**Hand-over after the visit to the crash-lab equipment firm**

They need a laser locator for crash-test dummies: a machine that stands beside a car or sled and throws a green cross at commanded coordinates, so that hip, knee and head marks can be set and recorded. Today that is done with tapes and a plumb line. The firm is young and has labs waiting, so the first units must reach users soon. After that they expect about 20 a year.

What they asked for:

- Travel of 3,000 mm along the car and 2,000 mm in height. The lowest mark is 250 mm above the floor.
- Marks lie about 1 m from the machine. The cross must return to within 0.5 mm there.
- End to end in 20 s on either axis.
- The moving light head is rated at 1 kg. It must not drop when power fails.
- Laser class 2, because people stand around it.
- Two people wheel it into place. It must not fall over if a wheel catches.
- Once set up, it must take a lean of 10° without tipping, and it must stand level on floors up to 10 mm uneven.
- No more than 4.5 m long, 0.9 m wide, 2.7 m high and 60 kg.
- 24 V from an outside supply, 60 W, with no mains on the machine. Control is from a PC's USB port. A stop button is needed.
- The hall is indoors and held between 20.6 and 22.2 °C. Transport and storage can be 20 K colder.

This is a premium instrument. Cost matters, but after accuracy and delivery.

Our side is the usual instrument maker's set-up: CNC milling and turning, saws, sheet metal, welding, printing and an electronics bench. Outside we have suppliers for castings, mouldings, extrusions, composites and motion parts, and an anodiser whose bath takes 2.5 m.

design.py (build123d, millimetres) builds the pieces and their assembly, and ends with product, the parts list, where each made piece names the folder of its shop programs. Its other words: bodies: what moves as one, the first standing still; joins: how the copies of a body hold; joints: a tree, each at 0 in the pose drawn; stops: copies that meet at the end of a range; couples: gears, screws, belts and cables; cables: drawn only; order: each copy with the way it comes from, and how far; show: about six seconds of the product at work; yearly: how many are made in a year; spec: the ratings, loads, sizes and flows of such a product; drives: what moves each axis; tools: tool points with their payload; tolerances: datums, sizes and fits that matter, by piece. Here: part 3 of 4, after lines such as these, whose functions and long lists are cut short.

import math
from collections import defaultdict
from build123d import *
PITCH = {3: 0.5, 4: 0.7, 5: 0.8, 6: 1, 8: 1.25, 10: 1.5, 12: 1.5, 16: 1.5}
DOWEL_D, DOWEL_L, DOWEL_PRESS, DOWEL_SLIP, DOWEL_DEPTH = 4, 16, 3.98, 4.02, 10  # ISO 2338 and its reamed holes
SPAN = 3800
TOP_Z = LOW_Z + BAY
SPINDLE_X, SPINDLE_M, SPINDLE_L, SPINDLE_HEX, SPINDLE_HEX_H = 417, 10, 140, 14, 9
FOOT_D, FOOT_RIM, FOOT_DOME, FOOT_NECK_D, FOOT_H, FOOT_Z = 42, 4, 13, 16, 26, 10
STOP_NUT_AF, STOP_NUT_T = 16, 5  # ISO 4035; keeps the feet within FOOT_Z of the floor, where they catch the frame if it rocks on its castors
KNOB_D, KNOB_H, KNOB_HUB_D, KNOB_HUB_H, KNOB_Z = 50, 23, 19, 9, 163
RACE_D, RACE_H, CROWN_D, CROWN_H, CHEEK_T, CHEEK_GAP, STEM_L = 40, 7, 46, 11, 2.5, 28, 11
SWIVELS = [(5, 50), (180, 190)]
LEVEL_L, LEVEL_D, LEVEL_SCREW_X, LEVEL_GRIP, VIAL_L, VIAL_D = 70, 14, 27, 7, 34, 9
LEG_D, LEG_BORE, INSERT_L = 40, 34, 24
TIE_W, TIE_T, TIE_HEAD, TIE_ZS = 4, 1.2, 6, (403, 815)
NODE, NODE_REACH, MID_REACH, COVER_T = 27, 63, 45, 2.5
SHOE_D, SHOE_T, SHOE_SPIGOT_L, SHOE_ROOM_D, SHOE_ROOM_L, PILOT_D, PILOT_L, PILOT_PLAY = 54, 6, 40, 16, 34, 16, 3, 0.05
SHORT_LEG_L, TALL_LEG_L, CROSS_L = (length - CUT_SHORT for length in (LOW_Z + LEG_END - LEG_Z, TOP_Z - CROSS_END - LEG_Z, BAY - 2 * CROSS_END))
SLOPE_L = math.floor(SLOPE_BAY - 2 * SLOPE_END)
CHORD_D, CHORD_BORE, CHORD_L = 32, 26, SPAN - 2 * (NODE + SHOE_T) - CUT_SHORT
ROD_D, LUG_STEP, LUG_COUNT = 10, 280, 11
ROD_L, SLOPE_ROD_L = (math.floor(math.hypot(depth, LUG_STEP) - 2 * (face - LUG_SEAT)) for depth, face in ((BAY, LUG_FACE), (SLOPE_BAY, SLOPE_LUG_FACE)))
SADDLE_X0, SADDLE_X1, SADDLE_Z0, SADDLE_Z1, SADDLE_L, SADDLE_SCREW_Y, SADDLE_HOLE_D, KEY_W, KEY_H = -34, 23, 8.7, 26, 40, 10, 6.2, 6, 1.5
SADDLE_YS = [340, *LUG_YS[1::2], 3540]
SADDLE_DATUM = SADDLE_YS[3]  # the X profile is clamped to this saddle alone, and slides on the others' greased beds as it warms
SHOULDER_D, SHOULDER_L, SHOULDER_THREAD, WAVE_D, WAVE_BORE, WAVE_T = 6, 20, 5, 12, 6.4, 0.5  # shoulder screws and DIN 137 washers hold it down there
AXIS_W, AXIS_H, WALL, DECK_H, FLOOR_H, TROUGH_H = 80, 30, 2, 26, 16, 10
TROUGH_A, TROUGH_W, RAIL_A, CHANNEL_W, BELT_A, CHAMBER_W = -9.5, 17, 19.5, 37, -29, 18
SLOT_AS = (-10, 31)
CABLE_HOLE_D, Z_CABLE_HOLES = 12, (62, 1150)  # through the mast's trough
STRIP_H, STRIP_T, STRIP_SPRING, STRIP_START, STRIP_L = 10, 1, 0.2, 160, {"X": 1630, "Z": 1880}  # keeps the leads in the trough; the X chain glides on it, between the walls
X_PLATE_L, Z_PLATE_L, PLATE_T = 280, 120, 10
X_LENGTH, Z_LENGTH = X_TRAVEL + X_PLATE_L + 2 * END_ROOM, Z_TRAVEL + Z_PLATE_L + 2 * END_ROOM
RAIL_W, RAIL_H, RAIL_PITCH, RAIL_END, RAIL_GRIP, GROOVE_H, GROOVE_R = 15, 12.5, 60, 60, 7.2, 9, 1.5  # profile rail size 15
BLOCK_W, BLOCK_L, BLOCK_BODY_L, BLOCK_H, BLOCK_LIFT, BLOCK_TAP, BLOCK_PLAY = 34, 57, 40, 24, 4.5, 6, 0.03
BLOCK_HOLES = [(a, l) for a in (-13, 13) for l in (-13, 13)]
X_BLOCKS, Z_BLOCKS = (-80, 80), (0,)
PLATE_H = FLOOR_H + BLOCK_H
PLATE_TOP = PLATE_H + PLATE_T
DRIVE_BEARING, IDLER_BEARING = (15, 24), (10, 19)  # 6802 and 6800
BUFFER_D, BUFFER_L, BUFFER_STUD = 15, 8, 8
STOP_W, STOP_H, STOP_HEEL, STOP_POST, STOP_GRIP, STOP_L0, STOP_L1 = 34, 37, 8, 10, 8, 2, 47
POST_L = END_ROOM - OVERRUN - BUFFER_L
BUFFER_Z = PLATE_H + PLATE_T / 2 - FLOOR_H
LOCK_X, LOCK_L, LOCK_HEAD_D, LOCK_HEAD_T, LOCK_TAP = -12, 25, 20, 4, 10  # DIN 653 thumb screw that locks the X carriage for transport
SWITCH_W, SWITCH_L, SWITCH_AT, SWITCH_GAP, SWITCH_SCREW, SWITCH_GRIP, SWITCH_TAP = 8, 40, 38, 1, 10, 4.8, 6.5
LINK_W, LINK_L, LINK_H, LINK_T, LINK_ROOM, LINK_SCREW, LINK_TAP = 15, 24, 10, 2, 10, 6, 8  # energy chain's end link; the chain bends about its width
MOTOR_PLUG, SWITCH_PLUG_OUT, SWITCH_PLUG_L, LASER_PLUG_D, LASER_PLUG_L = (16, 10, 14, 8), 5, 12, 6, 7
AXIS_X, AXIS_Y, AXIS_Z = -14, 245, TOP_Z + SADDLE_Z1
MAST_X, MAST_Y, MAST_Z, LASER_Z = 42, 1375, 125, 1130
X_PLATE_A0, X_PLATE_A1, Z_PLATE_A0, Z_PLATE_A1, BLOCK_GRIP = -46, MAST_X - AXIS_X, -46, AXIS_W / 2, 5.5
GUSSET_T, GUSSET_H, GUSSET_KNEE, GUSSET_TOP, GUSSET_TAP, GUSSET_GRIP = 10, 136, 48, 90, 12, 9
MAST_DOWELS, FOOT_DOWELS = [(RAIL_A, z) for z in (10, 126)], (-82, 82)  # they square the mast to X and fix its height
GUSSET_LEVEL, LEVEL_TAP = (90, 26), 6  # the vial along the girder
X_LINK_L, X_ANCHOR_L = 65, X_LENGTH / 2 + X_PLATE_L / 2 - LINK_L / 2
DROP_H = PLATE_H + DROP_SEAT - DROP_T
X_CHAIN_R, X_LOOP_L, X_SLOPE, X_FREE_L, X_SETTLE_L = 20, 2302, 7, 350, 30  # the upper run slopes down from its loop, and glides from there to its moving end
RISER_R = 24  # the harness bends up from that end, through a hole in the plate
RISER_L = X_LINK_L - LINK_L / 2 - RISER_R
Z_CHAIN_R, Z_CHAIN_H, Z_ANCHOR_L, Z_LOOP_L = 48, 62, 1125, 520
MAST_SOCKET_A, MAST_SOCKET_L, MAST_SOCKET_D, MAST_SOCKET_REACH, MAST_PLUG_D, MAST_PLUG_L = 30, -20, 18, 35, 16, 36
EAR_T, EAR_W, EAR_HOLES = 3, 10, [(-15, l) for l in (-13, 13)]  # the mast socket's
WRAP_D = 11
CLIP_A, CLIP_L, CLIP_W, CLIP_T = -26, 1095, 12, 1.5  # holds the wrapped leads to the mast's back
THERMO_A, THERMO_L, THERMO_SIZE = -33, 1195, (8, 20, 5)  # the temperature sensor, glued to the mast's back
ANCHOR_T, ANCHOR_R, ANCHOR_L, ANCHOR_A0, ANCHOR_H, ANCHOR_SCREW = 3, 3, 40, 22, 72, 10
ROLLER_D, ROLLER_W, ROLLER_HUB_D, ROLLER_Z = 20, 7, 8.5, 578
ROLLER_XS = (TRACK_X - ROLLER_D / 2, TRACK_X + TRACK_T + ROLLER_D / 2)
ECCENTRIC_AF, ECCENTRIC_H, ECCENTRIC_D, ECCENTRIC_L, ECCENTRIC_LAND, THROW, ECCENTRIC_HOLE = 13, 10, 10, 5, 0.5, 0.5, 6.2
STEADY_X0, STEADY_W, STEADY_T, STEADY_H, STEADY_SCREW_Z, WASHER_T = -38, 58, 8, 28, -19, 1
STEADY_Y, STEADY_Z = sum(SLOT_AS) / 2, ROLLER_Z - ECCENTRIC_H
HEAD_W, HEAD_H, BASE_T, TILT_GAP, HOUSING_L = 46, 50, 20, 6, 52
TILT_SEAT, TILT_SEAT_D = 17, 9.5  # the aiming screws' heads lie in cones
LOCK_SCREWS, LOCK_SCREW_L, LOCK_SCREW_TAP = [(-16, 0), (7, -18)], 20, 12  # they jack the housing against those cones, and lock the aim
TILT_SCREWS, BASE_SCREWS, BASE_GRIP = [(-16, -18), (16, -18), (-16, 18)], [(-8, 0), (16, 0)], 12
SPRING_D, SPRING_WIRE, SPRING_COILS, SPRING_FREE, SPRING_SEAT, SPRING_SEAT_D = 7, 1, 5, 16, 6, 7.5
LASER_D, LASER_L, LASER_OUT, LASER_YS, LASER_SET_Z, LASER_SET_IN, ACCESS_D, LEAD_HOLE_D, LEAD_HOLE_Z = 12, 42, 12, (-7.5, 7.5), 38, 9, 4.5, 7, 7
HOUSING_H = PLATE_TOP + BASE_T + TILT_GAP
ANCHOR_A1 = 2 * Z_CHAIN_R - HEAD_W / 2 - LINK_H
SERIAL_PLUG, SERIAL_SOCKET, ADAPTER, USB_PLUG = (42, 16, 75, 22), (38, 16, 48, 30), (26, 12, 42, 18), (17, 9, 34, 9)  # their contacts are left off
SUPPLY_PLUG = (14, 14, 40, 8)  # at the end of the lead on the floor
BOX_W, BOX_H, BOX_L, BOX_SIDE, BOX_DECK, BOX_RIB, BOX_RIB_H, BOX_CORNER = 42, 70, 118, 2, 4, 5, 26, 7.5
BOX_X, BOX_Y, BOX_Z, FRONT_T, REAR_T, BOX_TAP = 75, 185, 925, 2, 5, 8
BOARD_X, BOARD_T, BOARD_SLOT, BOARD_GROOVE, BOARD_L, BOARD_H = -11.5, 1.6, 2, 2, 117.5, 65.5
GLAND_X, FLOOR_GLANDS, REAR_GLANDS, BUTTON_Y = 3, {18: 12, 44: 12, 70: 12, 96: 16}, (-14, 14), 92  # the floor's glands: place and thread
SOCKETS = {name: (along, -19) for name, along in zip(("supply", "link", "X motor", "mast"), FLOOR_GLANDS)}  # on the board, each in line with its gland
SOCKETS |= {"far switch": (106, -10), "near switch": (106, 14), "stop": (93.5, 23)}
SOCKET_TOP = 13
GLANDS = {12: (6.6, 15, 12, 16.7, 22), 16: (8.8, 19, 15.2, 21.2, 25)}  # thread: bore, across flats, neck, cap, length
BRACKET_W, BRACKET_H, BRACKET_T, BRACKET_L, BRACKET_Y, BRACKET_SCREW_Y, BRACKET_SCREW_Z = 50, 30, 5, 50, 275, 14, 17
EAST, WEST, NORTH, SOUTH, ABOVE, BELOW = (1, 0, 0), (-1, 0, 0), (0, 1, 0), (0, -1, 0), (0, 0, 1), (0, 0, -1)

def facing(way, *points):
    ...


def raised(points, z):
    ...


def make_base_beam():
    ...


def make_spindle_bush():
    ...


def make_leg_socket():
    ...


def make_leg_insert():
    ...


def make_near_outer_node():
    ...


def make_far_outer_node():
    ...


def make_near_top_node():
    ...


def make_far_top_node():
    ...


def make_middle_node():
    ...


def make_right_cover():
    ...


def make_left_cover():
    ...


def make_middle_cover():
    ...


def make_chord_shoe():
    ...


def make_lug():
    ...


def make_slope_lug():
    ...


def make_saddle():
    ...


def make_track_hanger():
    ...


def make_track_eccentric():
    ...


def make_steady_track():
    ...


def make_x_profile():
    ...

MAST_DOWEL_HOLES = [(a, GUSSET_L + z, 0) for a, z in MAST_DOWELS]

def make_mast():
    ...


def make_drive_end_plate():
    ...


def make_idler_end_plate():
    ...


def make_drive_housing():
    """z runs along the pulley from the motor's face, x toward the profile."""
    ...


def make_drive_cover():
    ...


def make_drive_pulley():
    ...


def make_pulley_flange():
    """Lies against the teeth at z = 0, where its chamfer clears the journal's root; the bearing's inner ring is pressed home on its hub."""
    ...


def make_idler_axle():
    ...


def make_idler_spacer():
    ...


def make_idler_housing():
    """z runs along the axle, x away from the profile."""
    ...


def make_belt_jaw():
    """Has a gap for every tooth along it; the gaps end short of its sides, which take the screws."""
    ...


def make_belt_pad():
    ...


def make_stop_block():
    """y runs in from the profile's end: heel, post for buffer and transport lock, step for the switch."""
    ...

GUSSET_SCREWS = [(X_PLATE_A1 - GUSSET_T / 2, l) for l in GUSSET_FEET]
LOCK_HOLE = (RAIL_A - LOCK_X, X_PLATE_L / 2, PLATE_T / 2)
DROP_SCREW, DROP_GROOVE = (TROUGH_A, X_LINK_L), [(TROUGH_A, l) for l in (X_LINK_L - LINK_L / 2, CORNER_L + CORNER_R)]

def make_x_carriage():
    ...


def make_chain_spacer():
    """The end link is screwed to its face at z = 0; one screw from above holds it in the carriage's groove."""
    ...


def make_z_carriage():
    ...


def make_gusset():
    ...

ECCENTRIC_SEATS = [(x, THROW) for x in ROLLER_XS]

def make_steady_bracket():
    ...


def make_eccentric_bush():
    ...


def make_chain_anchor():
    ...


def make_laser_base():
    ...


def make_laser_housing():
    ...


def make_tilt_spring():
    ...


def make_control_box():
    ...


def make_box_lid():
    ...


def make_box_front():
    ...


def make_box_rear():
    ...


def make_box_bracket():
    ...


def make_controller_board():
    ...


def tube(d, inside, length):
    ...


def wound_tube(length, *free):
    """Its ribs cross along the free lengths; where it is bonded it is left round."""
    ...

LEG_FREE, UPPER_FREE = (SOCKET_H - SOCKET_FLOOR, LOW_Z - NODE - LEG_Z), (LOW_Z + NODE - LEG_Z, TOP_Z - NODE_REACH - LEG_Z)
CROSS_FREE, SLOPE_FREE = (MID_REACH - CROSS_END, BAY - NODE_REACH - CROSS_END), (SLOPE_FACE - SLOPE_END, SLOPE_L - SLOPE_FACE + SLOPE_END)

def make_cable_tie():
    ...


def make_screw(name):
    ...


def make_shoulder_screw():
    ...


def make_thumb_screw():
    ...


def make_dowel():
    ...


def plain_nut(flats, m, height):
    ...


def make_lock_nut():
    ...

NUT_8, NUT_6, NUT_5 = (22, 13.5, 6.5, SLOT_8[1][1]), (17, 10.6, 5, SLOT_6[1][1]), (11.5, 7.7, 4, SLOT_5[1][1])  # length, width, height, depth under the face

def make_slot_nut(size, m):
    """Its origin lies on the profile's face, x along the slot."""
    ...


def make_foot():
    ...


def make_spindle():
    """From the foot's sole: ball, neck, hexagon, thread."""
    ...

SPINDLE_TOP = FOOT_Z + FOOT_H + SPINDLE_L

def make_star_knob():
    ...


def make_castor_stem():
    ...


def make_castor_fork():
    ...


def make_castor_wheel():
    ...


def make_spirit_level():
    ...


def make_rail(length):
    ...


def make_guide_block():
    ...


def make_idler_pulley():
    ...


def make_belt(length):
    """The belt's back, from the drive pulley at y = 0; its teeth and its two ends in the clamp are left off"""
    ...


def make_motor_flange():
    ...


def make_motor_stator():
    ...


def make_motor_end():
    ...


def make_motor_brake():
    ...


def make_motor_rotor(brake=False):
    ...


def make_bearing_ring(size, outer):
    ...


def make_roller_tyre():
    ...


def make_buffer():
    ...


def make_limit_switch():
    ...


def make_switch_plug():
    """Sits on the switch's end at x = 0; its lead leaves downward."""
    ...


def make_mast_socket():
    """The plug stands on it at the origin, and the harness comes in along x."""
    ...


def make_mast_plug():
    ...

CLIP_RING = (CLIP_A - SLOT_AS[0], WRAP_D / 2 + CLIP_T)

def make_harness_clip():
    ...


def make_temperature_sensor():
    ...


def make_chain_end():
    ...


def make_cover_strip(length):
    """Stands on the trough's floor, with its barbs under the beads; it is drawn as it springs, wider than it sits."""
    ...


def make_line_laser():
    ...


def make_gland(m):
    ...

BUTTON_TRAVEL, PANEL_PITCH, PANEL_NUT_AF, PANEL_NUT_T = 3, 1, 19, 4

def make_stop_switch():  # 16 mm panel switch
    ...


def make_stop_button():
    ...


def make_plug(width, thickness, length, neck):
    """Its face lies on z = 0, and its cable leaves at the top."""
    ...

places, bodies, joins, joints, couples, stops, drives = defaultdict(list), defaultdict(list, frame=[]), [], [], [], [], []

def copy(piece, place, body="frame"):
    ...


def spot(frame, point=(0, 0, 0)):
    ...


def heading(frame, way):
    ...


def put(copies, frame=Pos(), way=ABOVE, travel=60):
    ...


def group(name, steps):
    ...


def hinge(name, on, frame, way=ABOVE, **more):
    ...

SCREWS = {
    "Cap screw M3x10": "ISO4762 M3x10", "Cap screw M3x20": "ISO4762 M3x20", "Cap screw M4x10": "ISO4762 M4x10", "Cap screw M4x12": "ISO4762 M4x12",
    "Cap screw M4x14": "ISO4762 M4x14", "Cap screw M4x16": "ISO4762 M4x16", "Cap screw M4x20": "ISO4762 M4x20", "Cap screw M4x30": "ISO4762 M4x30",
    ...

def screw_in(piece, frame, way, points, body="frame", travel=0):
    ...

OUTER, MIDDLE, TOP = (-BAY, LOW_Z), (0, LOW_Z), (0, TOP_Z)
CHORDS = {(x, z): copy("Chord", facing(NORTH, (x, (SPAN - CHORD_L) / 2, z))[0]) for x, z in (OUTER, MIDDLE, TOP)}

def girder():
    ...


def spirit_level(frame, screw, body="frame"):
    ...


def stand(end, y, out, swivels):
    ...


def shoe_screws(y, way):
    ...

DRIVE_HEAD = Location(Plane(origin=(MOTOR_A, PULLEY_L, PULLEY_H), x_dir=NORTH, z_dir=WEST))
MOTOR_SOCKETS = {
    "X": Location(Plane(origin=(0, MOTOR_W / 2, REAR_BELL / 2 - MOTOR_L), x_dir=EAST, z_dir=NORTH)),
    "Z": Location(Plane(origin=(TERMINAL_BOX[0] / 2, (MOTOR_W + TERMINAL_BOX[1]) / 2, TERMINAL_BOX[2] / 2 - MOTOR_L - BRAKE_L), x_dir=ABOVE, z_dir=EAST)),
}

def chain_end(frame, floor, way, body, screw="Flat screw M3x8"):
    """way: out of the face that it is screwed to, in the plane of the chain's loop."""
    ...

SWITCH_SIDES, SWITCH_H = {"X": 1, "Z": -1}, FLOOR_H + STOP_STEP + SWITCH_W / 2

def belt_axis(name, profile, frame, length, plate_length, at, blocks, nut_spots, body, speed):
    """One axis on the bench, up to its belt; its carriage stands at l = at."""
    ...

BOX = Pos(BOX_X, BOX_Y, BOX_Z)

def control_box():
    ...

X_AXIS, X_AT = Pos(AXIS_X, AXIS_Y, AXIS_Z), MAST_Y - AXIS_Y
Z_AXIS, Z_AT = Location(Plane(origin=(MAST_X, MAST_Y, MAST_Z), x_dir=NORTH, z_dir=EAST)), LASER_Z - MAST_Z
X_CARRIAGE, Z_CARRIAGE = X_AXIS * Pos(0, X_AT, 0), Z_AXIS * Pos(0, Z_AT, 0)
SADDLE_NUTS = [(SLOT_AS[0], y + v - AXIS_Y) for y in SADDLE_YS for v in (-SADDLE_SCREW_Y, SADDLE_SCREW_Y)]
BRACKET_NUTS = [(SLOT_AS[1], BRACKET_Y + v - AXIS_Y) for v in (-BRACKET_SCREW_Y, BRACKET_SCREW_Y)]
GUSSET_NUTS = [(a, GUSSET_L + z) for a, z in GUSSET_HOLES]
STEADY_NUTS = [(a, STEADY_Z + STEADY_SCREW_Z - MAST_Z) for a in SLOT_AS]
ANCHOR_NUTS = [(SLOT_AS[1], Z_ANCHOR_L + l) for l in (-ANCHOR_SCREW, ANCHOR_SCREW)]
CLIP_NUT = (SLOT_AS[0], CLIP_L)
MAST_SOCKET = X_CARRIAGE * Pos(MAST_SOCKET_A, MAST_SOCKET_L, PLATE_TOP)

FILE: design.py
def saddles():
    """They are screwed to the X profile first, and so are bonded to the chord in line."""
    blocks = [copy("Saddle", Pos(0, y, TOP_Z)) for y in SADDLE_YS]
    joins.extend([block, CHORDS[TOP], "glue"] for block in blocks)
    clamped = [(a, l) for a, l in SADDLE_NUTS if abs(l + AXIS_Y - SADDLE_DATUM) < SADDLE_L]
    sliding, under = [nut for nut in SADDLE_NUTS if nut not in clamped], SADDLE_Z0 - SADDLE_Z1
    steps = [put(blocks, way=BELOW)]
    for piece, nuts, h in (("Washer M5", clamped, under), ("Wave washer", sliding, under), ("Shoulder screw", sliding, NUT_6[3] - SHOULDER_L)):
        steps.append(put([copy(piece, X_AXIS * seat) for seat in facing(BELOW, *raised(nuts, h))], way=BELOW, travel=40))
    return steps + [screw_in("Cap screw M5x25", X_AXIS, BELOW, raised(clamped, under - WASHER_T))]


def dowels(host, frame, way, mouths):
    """Pressed into the host by half their length."""
    pins = [copy("Dowel", frame * seat * Pos(0, 0, -DOWEL_L / 2), "x carriage") for seat in facing(way, *mouths)]
    joins.extend([pin, host, "press"] for pin in pins)
    return put(pins, frame, way, 20)


def gusset():
    body, frame = "x carriage", Location(Plane(origin=(MAST_X - GUSSET_T, MAST_Y, AXIS_Z + PLATE_TOP), x_dir=NORTH, z_dir=EAST))
    plate = copy("Gusset", frame, body)
    steps = [put(plate, frame), dowels(plate, frame, SOUTH, [(x, 0, GUSSET_T / 2) for x in FOOT_DOWELS])]
    return group("gusset", steps + spirit_level(frame * Pos(*GUSSET_LEVEL, GUSSET_T), "Cap screw M4x12", body))

def transport_lock():
    """Drawn backed off; with the carriage on its far buffer it is screwed home, into the carriage's end."""
    seat = X_AXIS * facing(NORTH, (LOCK_HOLE[0], X_LENGTH - POST_L + LOCK_L, FLOOR_H + BUFFER_Z))[0]
    far, turns = next(joint for joint in joints if joint["name"] == "x")["range"][1], [mm * 360 / PITCH[5] for mm in (STOP_POST - LOCK_L, STOP_POST + 1)]
    joints.append({"name": "transport lock", "type": "screw", "on": "frame", "moves": "transport lock", "at": spot(seat), "axis": NORTH, "pitch": PITCH[5], "range": turns, "after": {"x": far}, "comes_out": True})
    return put(copy("Transport lock", seat, "transport lock"), way=NORTH, travel=30)


def moving_end():
    """The X chain's end link hangs in the trough, just clear of the strip; with its spacer it slides in under the carriage."""
    body, seat = "x carriage", X_CARRIAGE * Pos(*DROP_SCREW, DROP_H)
    steps = [put(copy("Chain spacer", seat, body)), *chain_end(seat, (0, 0, 0), BELOW, body)]
    return [group("moving end", steps), put("@moving end", way=NORTH, travel=X_PLATE_L / 2), screw_in("Cap screw M4x10", X_CARRIAGE, ABOVE, raised([DROP_SCREW], PLATE_H + BLOCK_GRIP), body)]


def x_axis():
    body = "x carriage"
    steps = belt_axis("X", "X profile", X_AXIS, X_LENGTH, X_PLATE_L, X_AT, X_BLOCKS, SADDLE_NUTS + BRACKET_NUTS, "frame", 200)
    steps += [gusset(), put("@gusset"), screw_in("Cap screw M5x20", X_CARRIAGE, BELOW, raised(GUSSET_SCREWS, PLATE_H), body), transport_lock()]
    steps += chain_end(X_AXIS, (TROUGH_A, X_ANCHOR_L, TROUGH_H), ABOVE, "frame", "Flat screw M3x6") + moving_end()
    steps += [put(copy("Mast socket", MAST_SOCKET, body)), screw_in("Cap screw M3x10", MAST_SOCKET, ABOVE, raised(EAR_HOLES, EAR_T), body)]
    steps += [control_box(), put("@control box", way=EAST), screw_in("Cap screw M5x12", X_AXIS, BELOW, raised(BRACKET_NUTS, -BRACKET_T))]
    return group("X axis", steps + saddles())


def laser_head():
    body, base, housing = "z carriage", Z_CARRIAGE * Pos(0, 0, PLATE_TOP), Z_CARRIAGE * Pos(0, 0, HOUSING_H)
    steps = [put(copy("Laser base", base, body), base), screw_in("Cap screw M4x20", base, ABOVE, raised(BASE_SCREWS, BASE_GRIP), body)]
    steps += [put([copy("Tilt spring", base * Pos(a, l, BASE_T - SPRING_SEAT), body) for a, l in TILT_SCREWS], base), put(copy("Laser housing", housing, body), base)]
    steps += [screw_in("Flat screw M4x40", housing, ABOVE, raised(TILT_SCREWS, TILT_SEAT), body, 90), screw_in("Set screw M4x20", housing, ABOVE, raised(LOCK_SCREWS, LOCK_SCREW_L - TILT_GAP), body, 70)]
    for l in LASER_YS:
        lens = housing * Pos(0, l, HOUSING_L + LASER_OUT)
        steps.append(put([copy("Line laser", lens, body), copy("Laser plug", lens * Pos(0, 0, -LASER_L - LASER_PLUG_L), body)], base))
    return steps + [screw_in("Set screw M4x6", housing, EAST, [(LASER_D / 2 - 0.02 + 6, l, LASER_SET_Z) for l in LASER_YS], body, 25)]


def z_axis():
    body = "x carriage"
    steps = belt_axis("Z", "Mast", Z_AXIS, Z_LENGTH, Z_PLATE_L, Z_AT, Z_BLOCKS, [*GUSSET_NUTS, *STEADY_NUTS, *ANCHOR_NUTS, CLIP_NUT], body, 150)
    steps.insert(1, dowels("Mast-1", Z_AXIS, BELOW, MAST_DOWEL_HOLES))  # while the mast is bare
    sensor = copy("Temperature sensor", Z_AXIS * Pos(THERMO_A, THERMO_L, 0) * Rot(X=180), body)
    joins.append([sensor, "Mast-1", "glue"])
    steps.append(put(sensor, Z_AXIS, BELOW))
    steps += [put(copy("Chain anchor", Z_AXIS * Pos(0, Z_ANCHOR_L, 0), body), Z_AXIS, EAST), screw_in("Cap screw M5x10", Z_AXIS, BELOW, raised(ANCHOR_NUTS, -ANCHOR_T), body)]
    steps += [put(copy("Harness clip", Z_AXIS * Pos(*CLIP_NUT) * Rot(X=180), body), Z_AXIS, BELOW), screw_in("Cap screw M5x10", Z_AXIS, BELOW, raised([CLIP_NUT], -2 * CLIP_T), body), *laser_head()]
    steps += chain_end(Z_AXIS, (ANCHOR_A1, Z_ANCHOR_L, Z_CHAIN_H), EAST, body, "Flat screw M3x6") + chain_end(Z_CARRIAGE, (-HEAD_W / 2, 0, Z_CHAIN_H), WEST, "z carriage")
    return group("Z axis", steps)


def steady():
    body, frame = "x carriage", Pos(0, MAST_Y + STEADY_Y, STEADY_Z)
    bushes = [copy("Eccentric bush", frame * Pos(*seat), body) for seat in ECCENTRIC_SEATS]
    steps = [put(copy("Steady bracket", frame, body)), put(bushes)]
    for name, x in zip(("outer roller", "inner roller"), ROLLER_XS):
        line = frame * Pos(x, 0, ECCENTRIC_H)
        hinge(name, body, line)
        hub, tyre = copy("Roller hub", line, body), copy("Roller tyre", line, name)
        couples.append({"follows": name, "drive": "x", "between": [tyre, "Steady track-1"], "friction": True})
        steps.append(put([hub, tyre]))
    steps.append(screw_in("Cap screw M5x35", frame, ABOVE, [(x, 0, ECCENTRIC_H + ROLLER_W) for x in ROLLER_XS], body))
    joins.extend([screw, bush, "glue"] for screw, bush in zip(steps[-1]["put"], bushes))  # thread lock: under the track the bush's hexagon holds the screw while its nut is tightened
    for piece, z in (("Washer M5", -STEADY_T), ("Lock nut M5", -STEADY_T - WASHER_T)):
        steps.append(put([copy(piece, frame * Pos(x, 0, z) * Rot(X=180), body) for x in ROLLER_XS], way=BELOW))
    return group("steady", steps)


order = [
    stand("Near", 0, -1, SWIVELS[0]), girder(), stand("Far", SPAN, 1, SWIVELS[1]), x_axis(), z_axis(), steady(),
    put("@Near stand"), put("@girder", way=NORTH), *shoe_screws(NODE + SHOE_T, NORTH), put("@Far stand", way=NORTH), *shoe_screws(SPAN - NODE - SHOE_T, SOUTH),
    put("@X axis", travel=100), put("@Z axis", way=EAST, travel=100), screw_in("Cap screw M5x16", Z_AXIS, BELOW, raised(GUSSET_NUTS, -GUSSET_GRIP), "x carriage"),
    put(copy("Mast plug", MAST_SOCKET * Pos(0, 0, MAST_SOCKET_D), "x carriage"), travel=20),
    put("@steady", way=BELOW), put([copy("Washer M5", Z_AXIS * seat, "x carriage") for seat in facing(BELOW, *raised(STEADY_NUTS, -STEADY_T))], way=WEST, travel=20),
    screw_in("Cap screw M5x16", Z_AXIS, BELOW, raised(STEADY_NUTS, -STEADY_T - WASHER_T), "x carriage"),
]


# ---- Cables
def lead(d, finish, *runs):
    """runs: (body, frame, points); a point is (x, y, z), or (x, y, z, way) where its way is set."""
    points = [(body, Vector(spot(frame, point[:3])), heading(frame, point[3]) if point[3:] else None) for body, frame, run in runs for point in run]
    near = [points[0], *points, points[-1]]
    ways = [(after[1] - here[1]).normalized() + (here[1] - before[1]).normalized() if way is None else Vector(way) for before, here, after in zip(near, points, near[2:]) for way in [here[2]]]
    return {"d": d, "finish": finish, "through": [[body, [round(v, 2) for v in at], [round(v, 3) for v in way.normalized()]] for (body, at, _), way in zip(points, ways)]}


def from_box(socket):
    """From a socket on the board out through its gland."""
    along, up = SOCKETS[socket]
    plug = (BOARD_X + BOARD_T / 2 + SOCKET_TOP, along, up)
    if socket.endswith("switch"):
        z = math.copysign(REAR_GLANDS[1], up)
        return "frame", BOX, [(*plug, (0, 4, z - up)), (GLAND_X, BOX_L - 3, z, NORTH), (GLAND_X, BOX_L + REAR_T + GLANDS[12][-1], z, NORTH)]
    return "frame", BOX, [(*plug, BELOW), (GLAND_X, along, 8 - BOX_H / 2, BELOW), (GLAND_X, along, -BOX_H / 2 - GLANDS[FLOOR_GLANDS[along]][-1], BELOW)]


def into_trough(a, l, way):
    """Up through the hole at l, and on along the trough (way: 1 or -1)."""
    return [(a, l - 2.5 * way, 0, ABOVE), (a, l + 13.5 * way, 16, (0, way, 0)), (a, l + 80 * way, TROUGH_H + 3, (0, way, 0))]


def backward(points):
    return [(*point[:3], *[[-v for v in way] for way in point[3:]]) for point in points[::-1]]


def shifted(runs, a=0, l=0, h=0):
    return [(body, frame, [(x + a, y + l, z + h, *way) for x, y, z, *way in run]) for body, frame, run in runs]


def switch_plug(axis, l):
    return (RAIL_A + SWITCH_SIDES[axis] * (SWITCH_L / 2 + SWITCH_PLUG_OUT), l, SWITCH_H - SWITCH_PLUG_L, ABOVE)


def motor_plug(axis, body, frame):
    return body, frame * DRIVE_HEAD * MOTOR_SOCKETS[axis], [(0, 0, MOTOR_PLUG[2], BELOW)]


WORLD, BLACK, WHITE = Pos(), "black rubber", "white plastic"
LOW_RUN, GLIDE_RUN, END_RUN, SLEEVE_RUN = TROUGH_H + LINK_H / 2 + 0.1, TROUGH_H + STRIP_H + LINK_H / 2 + 0.1, DROP_H - LINK_H / 2, TROUGH_H + 4.5
DOWNHILL = (0, -math.cos(math.radians(X_SLOPE)), -math.sin(math.radians(X_SLOPE)))
FIXED_RUN, MOVING_RUN, CHAIN_SIDE = ANCHOR_A1 + LINK_H / 2, -(HEAD_W + LINK_H) / 2, (LINK_W - LINK_H) / 2
# Each chain is long enough for its axis's whole range. Its loop travels at half the carriage's speed, but is drawn fast to the profile
# The X chain is a gliding one: its upper run lies on the strip and on the lower run, and the three links at its moving end bend both ways
X_CHAIN = [
    ("frame", X_AXIS, [(TROUGH_A, X_ANCHOR_L + LINK_L / 2, LOW_RUN, NORTH), (TROUGH_A, X_LOOP_L, LOW_RUN, NORTH), (TROUGH_A, X_LOOP_L + X_CHAIN_R, LOW_RUN + X_CHAIN_R, ABOVE)]),
    ("frame", X_AXIS, [(TROUGH_A, X_LOOP_L + X_CHAIN_R * DOWNHILL[2], LOW_RUN + X_CHAIN_R * (1 - DOWNHILL[1]), DOWNHILL), (TROUGH_A, X_LOOP_L - X_FREE_L, GLIDE_RUN, SOUTH)]),
    ("x carriage", X_CARRIAGE, [(TROUGH_A, X_LINK_L + LINK_L / 2 + X_SETTLE_L, GLIDE_RUN, SOUTH), (TROUGH_A, X_LINK_L + LINK_L / 2, END_RUN, SOUTH)]),
]
Z_CHAIN = [
    ("x carriage", Z_AXIS, [(FIXED_RUN, Z_ANCHOR_L - LINK_L / 2, Z_CHAIN_H, SOUTH), (FIXED_RUN, Z_LOOP_L, Z_CHAIN_H, SOUTH), (FIXED_RUN - Z_CHAIN_R, Z_LOOP_L - Z_CHAIN_R, Z_CHAIN_H, WEST), (MOVING_RUN, Z_LOOP_L, Z_CHAIN_H, NORTH)]),
    ("z carriage", Z_CARRIAGE, [(MOVING_RUN, -LINK_L / 2, Z_CHAIN_H, NORTH)]),
]
OVER_DRIVE = [(62, 262, 832), (25, 222, 840), (-8, 186, 862), (-28, 173, 900), (-45, 168, 927), (-64, 172, 950), (-73, 193, 969), (-63, 216, 977), (-44, 236, 974), (-29, 255, 961), (-23.5, 280, 941)]
TO_CHAIN = [("frame", WORLD, OVER_DRIVE), ("frame", X_AXIS, [(TROUGH_A, 80, SLEEVE_RUN, NORTH), (TROUGH_A, X_ANCHOR_L - LINK_L / 2, SLEEVE_RUN + 0.5, NORTH)])]
TO_SOCKET = [
    ("x carriage", X_CARRIAGE, [(TROUGH_A, X_LINK_L - LINK_L / 2, PLATE_TOP - RISER_R, SOUTH), (TROUGH_A, RISER_L, PLATE_TOP, ABOVE)]),
    ("x carriage", X_CARRIAGE, [(-35, RISER_L, 75, WEST), (-60, 4, 68, (0, -4, -1)), (-35, MAST_SOCKET_L, 61, (8, 0, -1))]),
    ("x carriage", MAST_SOCKET, [(-MAST_SOCKET_REACH, 0, MAST_SOCKET_D / 2, EAST)]),
]
WRAP = [
    ("x carriage", MAST_SOCKET, [(0, 0, MAST_SOCKET_D + MAST_PLUG_L, ABOVE)]),
    ("x carriage", Z_AXIS, [(-25, 965, -19), (CLIP_A, CLIP_L - 30, -CLIP_RING[1], NORTH), (CLIP_A, CLIP_L + CLIP_W / 2, -CLIP_RING[1], NORTH)]),
]
FEED_L, LEAD_H, LASER_BACK = Z_CABLE_HOLES[1], HOUSING_H + LEAD_HOLE_Z, HOUSING_H + HOUSING_L + LASER_OUT - LASER_L - LASER_PLUG_L


def into_mast(a, way):  # the mast's six leads lie side by side in the wrap, but are drawn on its axis
    l = FEED_L - 2.5 * way
    return [*WRAP, ("x carriage", Z_AXIS, [(CLIP_A + 2, l - 31, -24, BELOW), ((CLIP_A + a) / 2, l - 16, -40, (1, 2, 0)), (a, l, -24, ABOVE), *into_trough(a, FEED_L, way)])]


def to_laser(side, loop):
    """Round the mast's back, through the Z chain and by its loop into the housing (side: 1 from above, -1 from below)."""
    back = [(CLIP_A - 2, 1152, -4, NORTH), (-10, 1172, -4, EAST), (38, 1172, -4, EAST), (FIXED_RUN - 4, 1172, 22), (FIXED_RUN, 1160, 53), (FIXED_RUN, Z_ANCHOR_L + LINK_L / 2, Z_CHAIN_H, SOUTH)]
    way, laser = (0, -side, 0), side * LASER_YS[1]
    inside = [(0, side * HEAD_H / 2, LEAD_H, way), (0, laser + side * (LASER_BACK - LEAD_H), LEAD_H, way), (0, laser, LASER_BACK, ABOVE)]
    chain = [("x carriage", Z_AXIS, back), *Z_CHAIN, ("z carriage", Z_CARRIAGE, [(MOVING_RUN, LINK_L / 2, Z_CHAIN_H, NORTH)])]
    return [*WRAP, *shifted(chain, h=-1.5 * side), ("z carriage", Z_CARRIAGE, loop + inside)]


# The plugs hang in a row beside the near tall leg; the PC's lead is wound over the near nodes for transport
PLUG_ROW = Location(Plane(origin=(-45, 25, 527), x_dir=(6.6, 0, 1), z_dir=(-1, 1.5, 6.6)))
PLUGS = [copy("Serial plug", PLUG_ROW, "plugs")]
ROW_END = 0
for piece, size in (("Serial socket", SERIAL_SOCKET), ("USB adapter", ADAPTER), ("USB plug", USB_PLUG)):
    PLUGS.append(copy(piece, PLUG_ROW * Pos(0, 0, ROW_END) * Rot(X=180), "plugs"))
    ROW_END -= size[2]
hinge("plugs", "frame", PLUG_ROW * Pos(0, 0, SERIAL_PLUG[2]), NORTH, slack=True)  # they hang on their leads and swing any way
PC_END = Location(Plane(origin=(-50, 35, 742), x_dir=(3, 0, 1), z_dir=(-1, 0, 3)))
SUPPLY_END = Location(Plane(origin=(510, 324, SUPPLY_PLUG[1] / 2), x_dir=NORTH, z_dir=WEST))
TIES = [copy("Cable tie", Pos(0, 0, z)) for z in TIE_ZS]
joins.extend([tie, "Tall leg-1", "tie"] for tie in TIES)
order += [{"put": TIES, "in_place": "tied"}, {"put": PLUGS, "path": [[-80, 0, -80], [0, -150, 0]]}, put(copy("USB plug", PC_END), way=WEST, travel=400), put(copy("Supply plug", SUPPLY_END))]
STOWED = [
    (-34, -12, 386), (-98, -10, 357), (-140, -10, 345), (-162, -5, 376), (-175, 0, 424), (-190, 10, 500), (-190, 32, 575), (-215, 42, 630), (-270, 42, 652), (-305, 30, 650), (-335, 0, 630),
    (-357, -10, 595), (-352, -20, 535), (-342, -28, 488), (-320, -30, 471), (-285, -30, 484), (-230, -32, 524), (-175, -34, 558), (-143, -35, 578), (-140, -35, 616), (-163, -32, 666),
    (-196, -24, 716), (-194, 2, 735), (-170, 27, 738), (-136, 33, 768), (-137, 35, 805), (-144, 35, 843), (-120, 35, 882), (-90, 33, 916), (-35, 20, 923), (24, 10, 922), (52, 20, 895),
    (70, 25, 835), (87, 30, 775), (76, 33, 725), (59, 35, 685), (37, 38, 675), (20, 42, 700), (26, 44, 850), (25, 44, 900), (2, 44, 926), (-35, 40, 920), (-60, 35, 872), (-79, 35, 827), (-70, 35, 797),
]

# Supply rails
#   24 V, 3 A from an outside power unit, by the supply lead, through fuse F1 (3.15 A, slow) on the board. The machine has no mains in it.
#   5 V, 1 A from converter U1 on the board: controller, link and the drivers' logic.
#   24 V switched, by the stop switch's two contacts. One feeds both drivers and the lasers, behind soft start Q3; the other feeds the brake and turns Q3 on. Either stops the drives.
# X motor: driver A1, 1.5 A, by its own lead.  Z motor: driver A2, 1.5 A, by the mast's harness in the X chain and the mast plug.
# Z brake: output Q1 with a clamp diode, by the same way; the stop or a driver's fault closes it without the controller.  Lasers: output Q2, by the same way and the Z chain.
# X limit switches: inputs PC0, PC1, by their own leads.  Z limit switches: inputs PC2, PC3, by the mast's harness.
# Temperature sensor on the mast: analogue input PC5, by the mast's harness.
# Stop switch: its contacts are read on ADC6 and ADC7.  PC: RS-485, by the link lead and its USB adapter.
# The motors count steps from the switches, without encoders; the drivers report a stall, heat or a short on PC4, and the axes are then homed again.
cables = [
    lead(5, BLACK, from_box("supply"), ("frame", WORLD, [(70, 150, 700), (52, 100, 450), (78, 100, 328), (135, 140, 270), (195, 180, 212), (325, 255, 108), (435, 320, 12)]), ("frame", SUPPLY_END, [(0, 0, SUPPLY_PLUG[2], BELOW)])),
    lead(6, BLACK, from_box("link"), ("frame", WORLD, [(72, 190, 780), (38, 100, 705), (-25, 60, 675)]), ("plugs", PLUG_ROW, [(0, 0, SERIAL_PLUG[2], BELOW)])),
    lead(4.5, WHITE, ("plugs", PLUG_ROW, [(0, 0, ROW_END, BELOW)]), ("frame", WORLD, STOWED), ("frame", PC_END, [(0, 0, USB_PLUG[2], BELOW)])),
    lead(5, BLACK, from_box("X motor"), ("frame", WORLD, [(66, 238, 848), (48, 213, 866)]), motor_plug("X", "frame", X_AXIS)),
    lead(3, BLACK, from_box("near switch"), ("frame", WORLD, [(63, 346, 936, WEST), (46, 329, 930), (31, 296, 926, SOUTH)]), ("frame", X_AXIS, [switch_plug("X", SWITCH_AT)])),
    lead(3, BLACK, from_box("far switch"), ("frame", WORLD, [(60, 348, 905, WEST), (32, 362, 900)]), ("frame", X_AXIS, [(SLOT_AS[1], 142, -5), (SLOT_AS[1], 168, 4.5, NORTH), (SLOT_AS[1], X_LENGTH - 38, 4.5, NORTH), (SLOT_AS[1], X_LENGTH - 23, -9, BELOW), (38, X_LENGTH - 30.5, -19), (44.5, X_LENGTH - SWITCH_AT, -9, ABOVE), switch_plug("X", X_LENGTH - SWITCH_AT)])),
    lead(4, BLACK, ("frame", BOX, [(BOARD_X + BOARD_T / 2 + SOCKET_TOP, *SOCKETS["stop"], SOUTH), (11, 70, 23, SOUTH), (11, 36, 23, SOUTH), (11, 23, 10, BELOW), (11, 36, -3, NORTH), (9, BUTTON_Y - 7.3, 0, NORTH)])),  # long enough to lay the lid aside
    lead(5.7, BLACK, from_box("mast"), *TO_CHAIN, *X_CHAIN, *TO_SOCKET),  # fourteen loose high-flex cores, drawn as their bundle: six of 0.25 mm2, each 1.4 across, for motor and brake, and eight of 0.14 mm2, each 1.1 across
    lead(8, "black plastic", ("frame", BOX, from_box("mast")[2][1:]), *TO_CHAIN),  # their sleeve, up to the chain
    lead(8, "black plastic", *TO_SOCKET),  # and after it
    *[lead(LINK_H, "black plastic", *shifted(X_CHAIN, a=side)) for side in (-CHAIN_SIDE, CHAIN_SIDE)],  # energy chain, drawn as its envelope
    *[lead(LINK_H, "black plastic", *shifted(Z_CHAIN, h=side)) for side in (-CHAIN_SIDE, CHAIN_SIDE)],  # energy chain, drawn as its envelope
    lead(WRAP_D, "black plastic", *WRAP),  # spiral wrap
    lead(5, BLACK, *into_mast(TROUGH_A - 2, -1), ("x carriage", Z_AXIS, [*backward(into_trough(TROUGH_A - 2, Z_CABLE_HOLES[0], 1)), (12, 56, -22), (62, 30, -21)]), motor_plug("Z", "x carriage", Z_AXIS)),
    lead(3, BLACK, *into_mast(TROUGH_A + 2.5, -1), ("x carriage", Z_AXIS, [(TROUGH_A + 4, SWITCH_AT + 10, TROUGH_H + 3, SOUTH), switch_plug("Z", SWITCH_AT)])),
    lead(3, BLACK, *into_mast(TROUGH_A + 1.5, 1), ("x carriage", Z_AXIS, [(TROUGH_A + 4, Z_LENGTH - SWITCH_AT - 10, TROUGH_H + 3, NORTH), switch_plug("Z", Z_LENGTH - SWITCH_AT)])),
    lead(2.5, BLACK, *to_laser(1, [(-27, 38, 68), (-12, 48, 82)])),
    lead(2.5, BLACK, *to_laser(-1, [(-30, 34, 76), (-32, 26, 116), (-30, -16, 143), (-25, -44, 139), (-14, -58, 113), (-3, -47, 88)])),
    lead(2, BLACK, *WRAP, ("x carriage", Z_AXIS, [(THERMO_A, 1150, -THERMO_SIZE[2] / 2, NORTH), (THERMO_A, THERMO_L - THERMO_SIZE[1] / 2, -THERMO_SIZE[2] / 2, NORTH)])),  # temperature sensor
]

if __name__ == "__main__":

    def each(piece, shape):
        return [shape.moved(place) for place in places[piece]]

    def screws(piece):
        return each(piece, make_screw(SCREWS[piece]))

    assembly = Compound(children=[
        *each("Base beam", make_base_beam()),  # Base beam
        *each("Spindle bush", make_spindle_bush()),  # Spindle bush
        *each("Leg socket", make_leg_socket()),  # Leg socket
        *each("Leg insert", make_leg_insert()),  # Leg insert
        *each("Near outer node", make_near_outer_node()),  # Near outer node
        *each("Far outer node", make_far_outer_node()),  # Far outer node
        *each("Near top node", make_near_top_node()),  # Near top node
        *each("Far top node", make_far_top_node()),  # Far top node
        *each("Middle node", make_middle_node()),  # Middle node
        *each("Right cover", make_right_cover()),  # Right cover
        *each("Left cover", make_left_cover()),  # Left cover
        *each("Middle cover", make_middle_cover()),  # Middle cover
        *each("Chord shoe", make_chord_shoe()),  # Chord shoe
        *each("Lug", make_lug()),  # Lug
        *each("Slope lug", make_slope_lug()),  # Slope lug
        *each("Saddle", make_saddle()),  # Saddle
        *each("Track hanger", make_track_hanger()),  # Track hanger
        *each("Track eccentric", make_track_eccentric()),  # Track eccentric
        *each("Steady track", make_steady_track()),  # Steady track
        *each("X profile", make_x_profile()),  # X profile
        *each("Mast", make_mast()),  # Mast
        *each("Drive end plate", make_drive_end_plate()),  # Drive end plate
        *each("Idler end plate", make_idler_end_plate()),  # Idler end plate
        *each("Drive housing", make_drive_housing()),  # Drive housing
        *each("Drive cover", make_drive_cover()),  # Drive cover
        *each("Drive pulley", make_drive_pulley()),  # Drive pulley
        *each("Pulley flange", make_pulley_flange()),  # Pulley flange
        *each("Idler axle", make_idler_axle()),  # Idler axle
        *each("Idler spacer", make_idler_spacer()),  # Idler spacer
        *each("Idler housing", make_idler_housing()),  # Idler housing
        *each("Belt jaw", make_belt_jaw()),  # Belt jaw
        *each("Belt pad", make_belt_pad()),  # Belt pad
        *each("Stop block", make_stop_block()),  # Stop block
        *each("X carriage", make_x_carriage()),  # X carriage
        *each("Z carriage", make_z_carriage()),  # Z carriage
        *each("Gusset", make_gusset()),  # Gusset
        *each("Steady bracket", make_steady_bracket()),  # Steady bracket
        *each("Eccentric bush", make_eccentric_bush()),  # Eccentric bush
        *each("Chain anchor", make_chain_anchor()),  # Chain anchor
        *each("Chain spacer", make_chain_spacer()),  # Chain spacer
        *each("Laser base", make_laser_base()),  # Laser base
        *each("Laser housing", make_laser_housing()),  # Laser housing
        *each("Tilt spring", make_tilt_spring()),  # Tilt spring
        *each("Control box", make_control_box()),  # Control box
        *each("Box front", make_box_front()),  # Box front
        *each("Box rear", make_box_rear()),  # Box rear
        *each("Box lid", make_box_lid()),  # Box lid
        *each("Box bracket", make_box_bracket()),  # Box bracket
        *each("Controller board", make_controller_board()),  # Controller board
        *each("Short leg", wound_tube(SHORT_LEG_L, LEG_FREE)),  # Short leg
        *each("Tall leg", wound_tube(TALL_LEG_L, LEG_FREE, UPPER_FREE)),  # Tall leg
        *each("Cross tube", wound_tube(CROSS_L, CROSS_FREE)),  # Cross tube
        *each("Slope tube", wound_tube(SLOPE_L, SLOPE_FREE)),  # Slope tube
        *each("Chord", tube(CHORD_D, CHORD_BORE, CHORD_L)),  # Chord
        *each("Lattice rod", tube(ROD_D, 0, ROD_L)),  # Lattice rod
        *each("Slope rod", tube(ROD_D, 0, SLOPE_ROD_L)),  # Slope rod
        *each("Spindle", make_spindle()),  # Spindle
        *each("Foot", make_foot()),  # Foot
        *each("Stop nut", plain_nut(STOP_NUT_AF, SPINDLE_M, STOP_NUT_T)),  # Stop nut
        *each("Star knob", make_star_knob()),  # Star knob
        *each("Castor stem", make_castor_stem()),  # Castor stem
        *each("Castor fork", make_castor_fork()),  # Castor fork
        *each("Castor wheel", make_castor_wheel()),  # Castor wheel
        *each("Spirit level", make_spirit_level()),  # Spirit level
        *each("Level vial", tube(VIAL_D, 0, VIAL_L)),  # Level vial
        *each("X rail", make_rail(X_LENGTH)),  # X rail
        *each("X guide block", make_guide_block()),  # X guide block
        *each("X belt", make_belt(X_LENGTH)),  # X belt
        *each("X motor flange", make_motor_flange()),  # X motor flange
        *each("X motor stator", make_motor_stator()),  # X motor stator
        *each("X motor end", make_motor_end()),  # X motor end
        *each("X motor rotor", make_motor_rotor()),  # X motor rotor
        *each("X motor plug", make_plug(*MOTOR_PLUG)),  # X motor plug
        *each("Z rail", make_rail(Z_LENGTH)),  # Z rail
        *each("Z guide block", make_guide_block()),  # Z guide block
        *each("Z belt", make_belt(Z_LENGTH)),  # Z belt
        *each("Z motor flange", make_motor_flange()),  # Z motor flange
        *each("Z motor stator", make_motor_stator()),  # Z motor stator
        *each("Z motor end", make_motor_end()),  # Z motor end
        *each("Z motor brake", make_motor_brake()),  # Z motor brake
        *each("Z motor rotor", make_motor_rotor(brake=True)),  # Z motor rotor
        *each("Z motor plug", make_plug(*MOTOR_PLUG)),  # Z motor plug
        *each("Idler pulley", make_idler_pulley()),  # Idler pulley
        *each("Drive bearing outer", make_bearing_ring(DRIVE_BEARING, outer=True)),  # Drive bearing outer
        *each("Drive bearing inner", make_bearing_ring(DRIVE_BEARING, outer=False)),  # Drive bearing inner
        *each("Idler bearing outer", make_bearing_ring(IDLER_BEARING, outer=True)),  # Idler bearing outer
        *each("Idler bearing inner", make_bearing_ring(IDLER_BEARING, outer=False)),  # Idler bearing inner
        *each("Roller hub", tube(ROLLER_HUB_D, 5, ROLLER_W)),  # Roller hub
        *each("Roller tyre", make_roller_tyre()),  # Roller tyre
        *each("Buffer", make_buffer()),  # Buffer
        *each("Limit switch", make_limit_switch()),  # Limit switch

        *each("Switch plug", make_switch_plug()),  # Switch plug
        *each("Transport lock", make_thumb_screw()),  # Transport lock
        *each("Chain end", make_chain_end()),  # Chain end
        *each("X cover strip", make_cover_strip(STRIP_L["X"])),  # X cover strip
        *each("Z cover strip", make_cover_strip(STRIP_L["Z"])),  # Z cover strip
        *each("Line laser", make_line_laser()),  # Line laser
        *each("Laser plug", tube(LASER_PLUG_D, 0, LASER_PLUG_L)),  # Laser plug
        *each("Mast socket", make_mast_socket()),  # Mast socket
        *each("Mast plug", make_mast_plug()),  # Mast plug
        *each("Harness clip", make_harness_clip()),  # Harness clip
        *each("Temperature sensor", make_temperature_sensor()),  # Temperature sensor
        *each("Cable tie", make_cable_tie()),  # Cable tie
        *each("Cable gland", make_gland(12)),  # Cable gland
        *each("Harness gland", make_gland(16)),  # Harness gland
        *each("Stop switch", make_stop_switch()),  # Stop switch
        *each("Stop button", make_stop_button()),  # Stop button
        *each("Panel nut", plain_nut(PANEL_NUT_AF, 16, PANEL_NUT_T)),  # Panel nut
        *each("Serial plug", make_plug(*SERIAL_PLUG)),  # Serial plug
        *each("Serial socket", make_plug(*SERIAL_SOCKET)),  # Serial socket
        *each("USB adapter", make_plug(*ADAPTER)),  # USB adapter
        *each("USB plug", make_plug(*USB_PLUG)),  # USB plug
        *each("Supply plug", make_plug(*SUPPLY_PLUG)),  # Supply plug
        *each("Slot nut M4", make_slot_nut(NUT_8, 4)),  # Slot nut M4
        *each("Slot nut M6", make_slot_nut(NUT_8, 6)),  # Slot nut M6
        *each("Slot nut M8", make_slot_nut(NUT_8, 8)),  # Slot nut M8
        *each("Axis slot nut", make_slot_nut(NUT_6, 5)),  # Axis slot nut
        *each("Rail slot nut", make_slot_nut(NUT_5, 4)),  # Rail slot nut
        *each("Washer M5", tube(10, 5.3, WASHER_T)),  # Washer M5
        *each("Lock nut M5", make_lock_nut()),  # Lock nut M5
        *each("Wave washer", tube(WAVE_D, WAVE_BORE, WAVE_T)),  # Wave washer
        *each("Shoulder screw", make_shoulder_screw()),  # Shoulder screw
        *each("Dowel", make_dowel()),  # Dowel
        *screws("Cap screw M3x10"),  # Cap screw M3x10
        *screws("Cap screw M3x20"),  # Cap screw M3x20
        *screws("Cap screw M4x10"),  # Cap screw M4x10
        *screws("Cap screw M4x12"),  # Cap screw M4x12
        *screws("Cap screw M4x14"),  # Cap screw M4x14
        *screws("Cap screw M4x16"),  # Cap screw M4x16
        *screws("Cap screw M4x20"),  # Cap screw M4x20
        *screws("Cap screw M4x30"),  # Cap screw M4x30
        *screws("Cap screw M5x10"),  # Cap screw M5x10
        *screws("Cap screw M5x12"),  # Cap screw M5x12
        *screws("Cap screw M5x16"),  # Cap screw M5x16
        *screws("Cap screw M5x20"),  # Cap screw M5x20
        *screws("Cap screw M5x25"),  # Cap screw M5x25
        *screws("Cap screw M5x35"),  # Cap screw M5x35
        *screws("Cap screw M6x30"),  # Cap screw M6x30
        *screws("Flat screw M3x6"),  # Flat screw M3x6
        *screws("Flat screw M3x8"),  # Flat screw M3x8
        *screws("Flat screw M4x10"),  # Flat screw M4x10
        *screws("Flat screw M4x40"),  # Flat screw M4x40
        *screws("Flat screw M8x25"),  # Flat screw M8x25
        *screws("Button screw M3x8"),  # Button screw M3x8
        *screws("Button screw M3x12"),  # Button screw M3x12
        *screws("Set screw M4x6"),  # Set screw M4x6
        *screws("Set screw M4x20"),  # Set screw M4x20
    ])

EXTRUDED, PLATE, SHEET = "aluminium 6063-T6", "aluminium 6061-T6", "aluminium 5052-H32"
CLEAR_ANODISED, GREY_ANODISED, BLACK_ANODISED = "anodised aluminium", "#9a9ea3 anodised aluminium", "#1f2022 anodised aluminium"
MADE = {
    "Base beam": (EXTRUDED, CLEAR_ANODISED),
    "Spindle bush": ("brass C360", "brass"),
    "Leg socket": (PLATE, CLEAR_ANODISED),
    "Leg insert": (PLATE, CLEAR_ANODISED),
    "Near outer node": (PLATE, GREY_ANODISED),
    "Far outer node": (PLATE, GREY_ANODISED),
    "Near top node": (PLATE, GREY_ANODISED),
    "Far top node": (PLATE, GREY_ANODISED),
    "Middle node": (PLATE, GREY_ANODISED),
    "Right cover": (SHEET, GREY_ANODISED),
    "Left cover": (SHEET, GREY_ANODISED),
    "Middle cover": (SHEET, GREY_ANODISED),
    "Chord shoe": (PLATE, CLEAR_ANODISED),
    "Lug": (EXTRUDED, BLACK_ANODISED),
    "Slope lug": (EXTRUDED, BLACK_ANODISED),
    "Saddle": (PLATE, BLACK_ANODISED),
    "Track hanger": (PLATE, BLACK_ANODISED),
    "Track eccentric": ("brass C360", "brass"),
    "Steady track": (EXTRUDED, "aluminium"),  # left bright, being too long for the anodising bath
    "X profile": (EXTRUDED, "aluminium"),  # left bright, being too long for the anodising bath
    "Mast": (EXTRUDED, CLEAR_ANODISED),
    "Drive end plate": (PLATE, CLEAR_ANODISED),
    "Idler end plate": (PLATE, CLEAR_ANODISED),
    "Drive housing": (PLATE, CLEAR_ANODISED),
    "Drive cover": (PLATE, CLEAR_ANODISED),
    "Drive pulley": (PLATE, CLEAR_ANODISED),
    "Pulley flange": (PLATE, CLEAR_ANODISED),
    "Idler axle": ("stainless steel 303", "stainless steel"),
    "Idler spacer": ("stainless steel 303", "stainless steel"),
    "Idler housing": (PLATE, CLEAR_ANODISED),
    "Belt jaw": (PLATE, CLEAR_ANODISED),
    "Belt pad": (PLATE, CLEAR_ANODISED),
    "Stop block": (PLATE, CLEAR_ANODISED),
    "X carriage": (PLATE, CLEAR_ANODISED),
    "Z carriage": (PLATE, CLEAR_ANODISED),
    "Gusset": (PLATE, CLEAR_ANODISED),
    "Steady bracket": (PLATE, CLEAR_ANODISED),
    "Eccentric bush": ("stainless steel 303", "stainless steel"),
    "Chain anchor": (SHEET, CLEAR_ANODISED),
    "Laser base": (PLATE, BLACK_ANODISED),
    "Laser housing": (PLATE, BLACK_ANODISED),
    "Tilt spring": ("stainless steel 304", "stainless steel"),
    "Control box": (EXTRUDED, BLACK_ANODISED),
    "Box front": (SHEET, BLACK_ANODISED),
    "Box rear": (SHEET, BLACK_ANODISED),
    "Box lid": (SHEET, BLACK_ANODISED),
    "Box bracket": (EXTRUDED, CLEAR_ANODISED),
    "Chain spacer": (EXTRUDED, CLEAR_ANODISED),
    "Controller board": ("FR4", "green plastic"),
}


def unit(name, material, finish, grams, *threads):
    return {"bought": name, "material": material, "finish": finish, "grams": round(grams, 1), **({"threads": list(threads)} if threads else {})}


def thread(m, start, end, male=False, pitch=None):
    return {"male": male, "d": m, "pitch": pitch or PITCH[m], "from": start, "to": end}


def carbon(kind, d, inside, length, finish):
    size = f"tube {d} x {inside}" if inside else f"rod {d}"
    return unit(f"{kind} carbon fibre {size}, cut to {length}", "carbon fibre", finish, 1.55e-3 * math.pi / 4 * (d * d - inside * inside) * length)


def slot_nut(slot, size, m, grams):
    return unit(f"slot nut with spring ball for slot {slot}, M{m}", "steel", "zinc steel", grams, thread(m, (0, 0, -size[3]), (0, 0, -size[3] - size[2])))


def axis_units(name, length, motor, rail):
    kind, material, finish, grams_a_mm, block_grams = rail
    guide = f"profile rail linear guide size 15, {kind} {length - 2 * RAIL_END} long, with sealed ball blocks"
    return {
        f"{name} rail": unit(guide, material, finish, grams_a_mm * (length - 2 * RAIL_END)),
        f"{name} guide block": unit(guide, material, finish, block_grams, *[thread(4, (a, l, BLOCK_H), (a, l, BLOCK_H - BLOCK_TAP)) for a, l in BLOCK_HOLES]),
        f"{name} belt": unit("timing belt HTD 5M, 15 wide, steel-corded polyurethane", "TPU", "#d8d8d0 rubber", 0.07 * 2 * length),
        f"{name} cover strip": {**unit(f"snap-in cover strip for a {TROUGH_W} mm channel, cut to {STRIP_L[name]}", "PVC", "light grey plastic", 0.048 * STRIP_L[name]), "flexible": True},
        f"{name} motor flange": unit(motor, "aluminium", "aluminium", 90),
        f"{name} motor stator": unit(motor, "steel", "#26282a paint", 660),
        f"{name} motor end": unit(motor, "aluminium", "aluminium", 90),
        f"{name} motor rotor": unit(motor, "steel", "steel", 270),
        f"{name} motor plug": unit(motor, "PA6", "black plastic", 4),
    }


PC_LEAD = "USB to RS-485 lead with D-sub 9 plugs"
STEPPER = "stepper motor NEMA 23, 24 V 1.5 A, 1.9 N m, keyed shaft, keyed plug"
BRAKED_STEPPER = STEPPER + ", with spring-applied brake 24 V 4 W, 2 N m"
CASTOR, LEVEL, ROLLER, STOP = "braked swivel castor 75 with M8 stem, 60 kg", "screw-on spirit level 70", "track roller 5 x 20 x 7, acetal on a ball bearing", "latching emergency stop switch 16 mm, two break contacts, 24 V 5 A"
JACK, CONNECTOR = f"swivel levelling foot {FOOT_D} on a ball-ended spindle M{SPINDLE_M} x {SPINDLE_L}", "keyed 14-pole connector, 24 V 3 A: angled flange socket and latching plug"
SENSOR = "inductive proximity sensor 8 x 8 x 40, 2 mm on all metals, PNP, normally closed, 24 V 10 mA, with angled M8 plug"
LASER = "green line laser module 520 nm, class 2, 12 x 42, 24 V 0.5 W, with keyed plug"
STEEL_RAIL = ("rail", "hardened steel", "steel", 1.25, 150)
LIGHT_RAIL = ("preloaded, aluminium rail with hardened steel raceways", "aluminium", CLEAR_ANODISED, 0.57, 80)  # it grows nearly as the mast does, which a steel rail would bow

product = {
    "name": "Laser locator for crash-test dummies, 3000 x 2000",
    "yearly": 20,
    "pieces": {
        **{name: {"folder": name.lower().replace(" ", "_"), "material": material, "finish": finish} for name, (material, finish) in MADE.items()},
        **{name: carbon("filament-wound", LEG_D, LEG_BORE, length, "#101012 paint") for name, length in (("Short leg", SHORT_LEG_L), ("Tall leg", TALL_LEG_L), ("Cross tube", CROSS_L), ("Slope tube", SLOPE_L))},
        "Chord": carbon("pultruded", CHORD_D, CHORD_BORE, CHORD_L, "#5c5c4e plastic"),
        "Lattice rod": carbon("pultruded", ROD_D, 0, ROD_L, "#22211e plastic"),
        "Slope rod": carbon("pultruded", ROD_D, 0, SLOPE_ROD_L, "#22211e plastic"),
        "Spindle": unit(JACK, "stainless steel", "stainless steel", 95, thread(SPINDLE_M, (0, 0, FOOT_H), (0, 0, FOOT_H + SPINDLE_L), male=True)),
        "Foot": unit(JACK, "stainless steel", "stainless steel", 90),
        "Stop nut": {"bought": f"ISO4035 M{SPINDLE_M}"},
        "Star knob": unit("star knob 50, M10", "PA6-GF30", "black plastic", 40, thread(SPINDLE_M, (0, 0, 0), (0, 0, SPINDLE_TOP - KNOB_Z))),
        "Castor stem": unit(CASTOR, "steel", "zinc steel", 60, thread(8, (0, 0, 0), (0, 0, STEM_L), male=True)),
        "Castor fork": unit(CASTOR, "steel", "zinc steel", 190),
        "Castor wheel": unit(CASTOR, "PP", "#a4a9b2 plastic", 80),
        "Spirit level": unit(LEVEL, "ABS", "black plastic", 12),
        "Level vial": unit(LEVEL, "acrylic", "#e4ecd8 plastic", 3),
        **axis_units("X", X_LENGTH, STEPPER, STEEL_RAIL),
        **axis_units("Z", Z_LENGTH, BRAKED_STEPPER, LIGHT_RAIL),
        "Z motor brake": unit(BRAKED_STEPPER, "steel", "#26282a paint", 480),
        "Idler pulley": unit("flanged idler pulley HTD 5M, 18 teeth, for a belt 15 wide, with seats for two 6800 bearings", "aluminium", CLEAR_ANODISED, 13),
        **{f"{name} bearing {ring}": {"bought": f"BEARING {number}"} for name, number in (("Drive", 6802), ("Idler", 6800)) for ring in ("outer", "inner")},
        "Roller hub": unit(ROLLER, "steel", "steel", 2),
        "Roller tyre": unit(ROLLER, "acetal (POM)", "white plastic", 5),
        "Buffer": unit(f"rubber buffer {BUFFER_D} x {BUFFER_L}, M4", "rubber", "black rubber", 4, thread(4, (0, 0, 0), (0, 0, -BUFFER_STUD), male=True)),
        "Transport lock": unit(f"knurled thumb screw DIN 653 M5 x {LOCK_L}, with nylon locking patch", "stainless steel", "stainless steel", 13, thread(5, (0, 0, 0), (0, 0, -LOCK_L), male=True)),
        "Limit switch": unit(SENSOR, "zinc", "nickel", 12),
        "Switch plug": unit(SENSOR, "PA6", "black plastic", 2),
        "Chain end": unit(f"end link of energy chain {LINK_W} x {LINK_H}", "PA6", "black plastic", 3),
        "Line laser": unit(LASER, "brass", "black paint", 20),
        "Laser plug": unit(LASER, "PA6", "black plastic", 0.3),
        "Mast socket": unit(CONNECTOR, "PA6", "black plastic", 16),
        "Mast plug": unit(CONNECTOR, "PA6", "black plastic", 12),
        "Harness clip": unit(f"P-clip {WRAP_D} for an M5 screw", "PA6", "black plastic", 2),
        "Temperature sensor": unit("NTC surface temperature sensor, 10 kilohm, in an aluminium block 8 x 20 x 5, on its lead", "aluminium", "aluminium", 3),
        "Cable tie": unit(f"cable tie {TIE_W} wide", "PA6", "black plastic", 1),
        "Cable gland": {"bought": "GLAND M12", "finish": "black plastic"},
        "Harness gland": {"bought": "GLAND M16", "finish": "black plastic"},
        "Stop switch": unit(STOP, "PA6", "yellow plastic", 14, thread(16, (0, 0, 0), (0, 0, -8), male=True, pitch=PANEL_PITCH)),
        "Stop button": unit(STOP, "PA6", "red plastic", 6),
        "Panel nut": unit("panel nut M16 x 1", "brass", "nickel", 4, thread(16, (0, 0, 0), (0, 0, PANEL_NUT_T), pitch=PANEL_PITCH)),
        "Serial plug": unit(PC_LEAD, "ABS", "black plastic", 30),
        "Serial socket": unit(PC_LEAD, "ABS", "white plastic", 20),
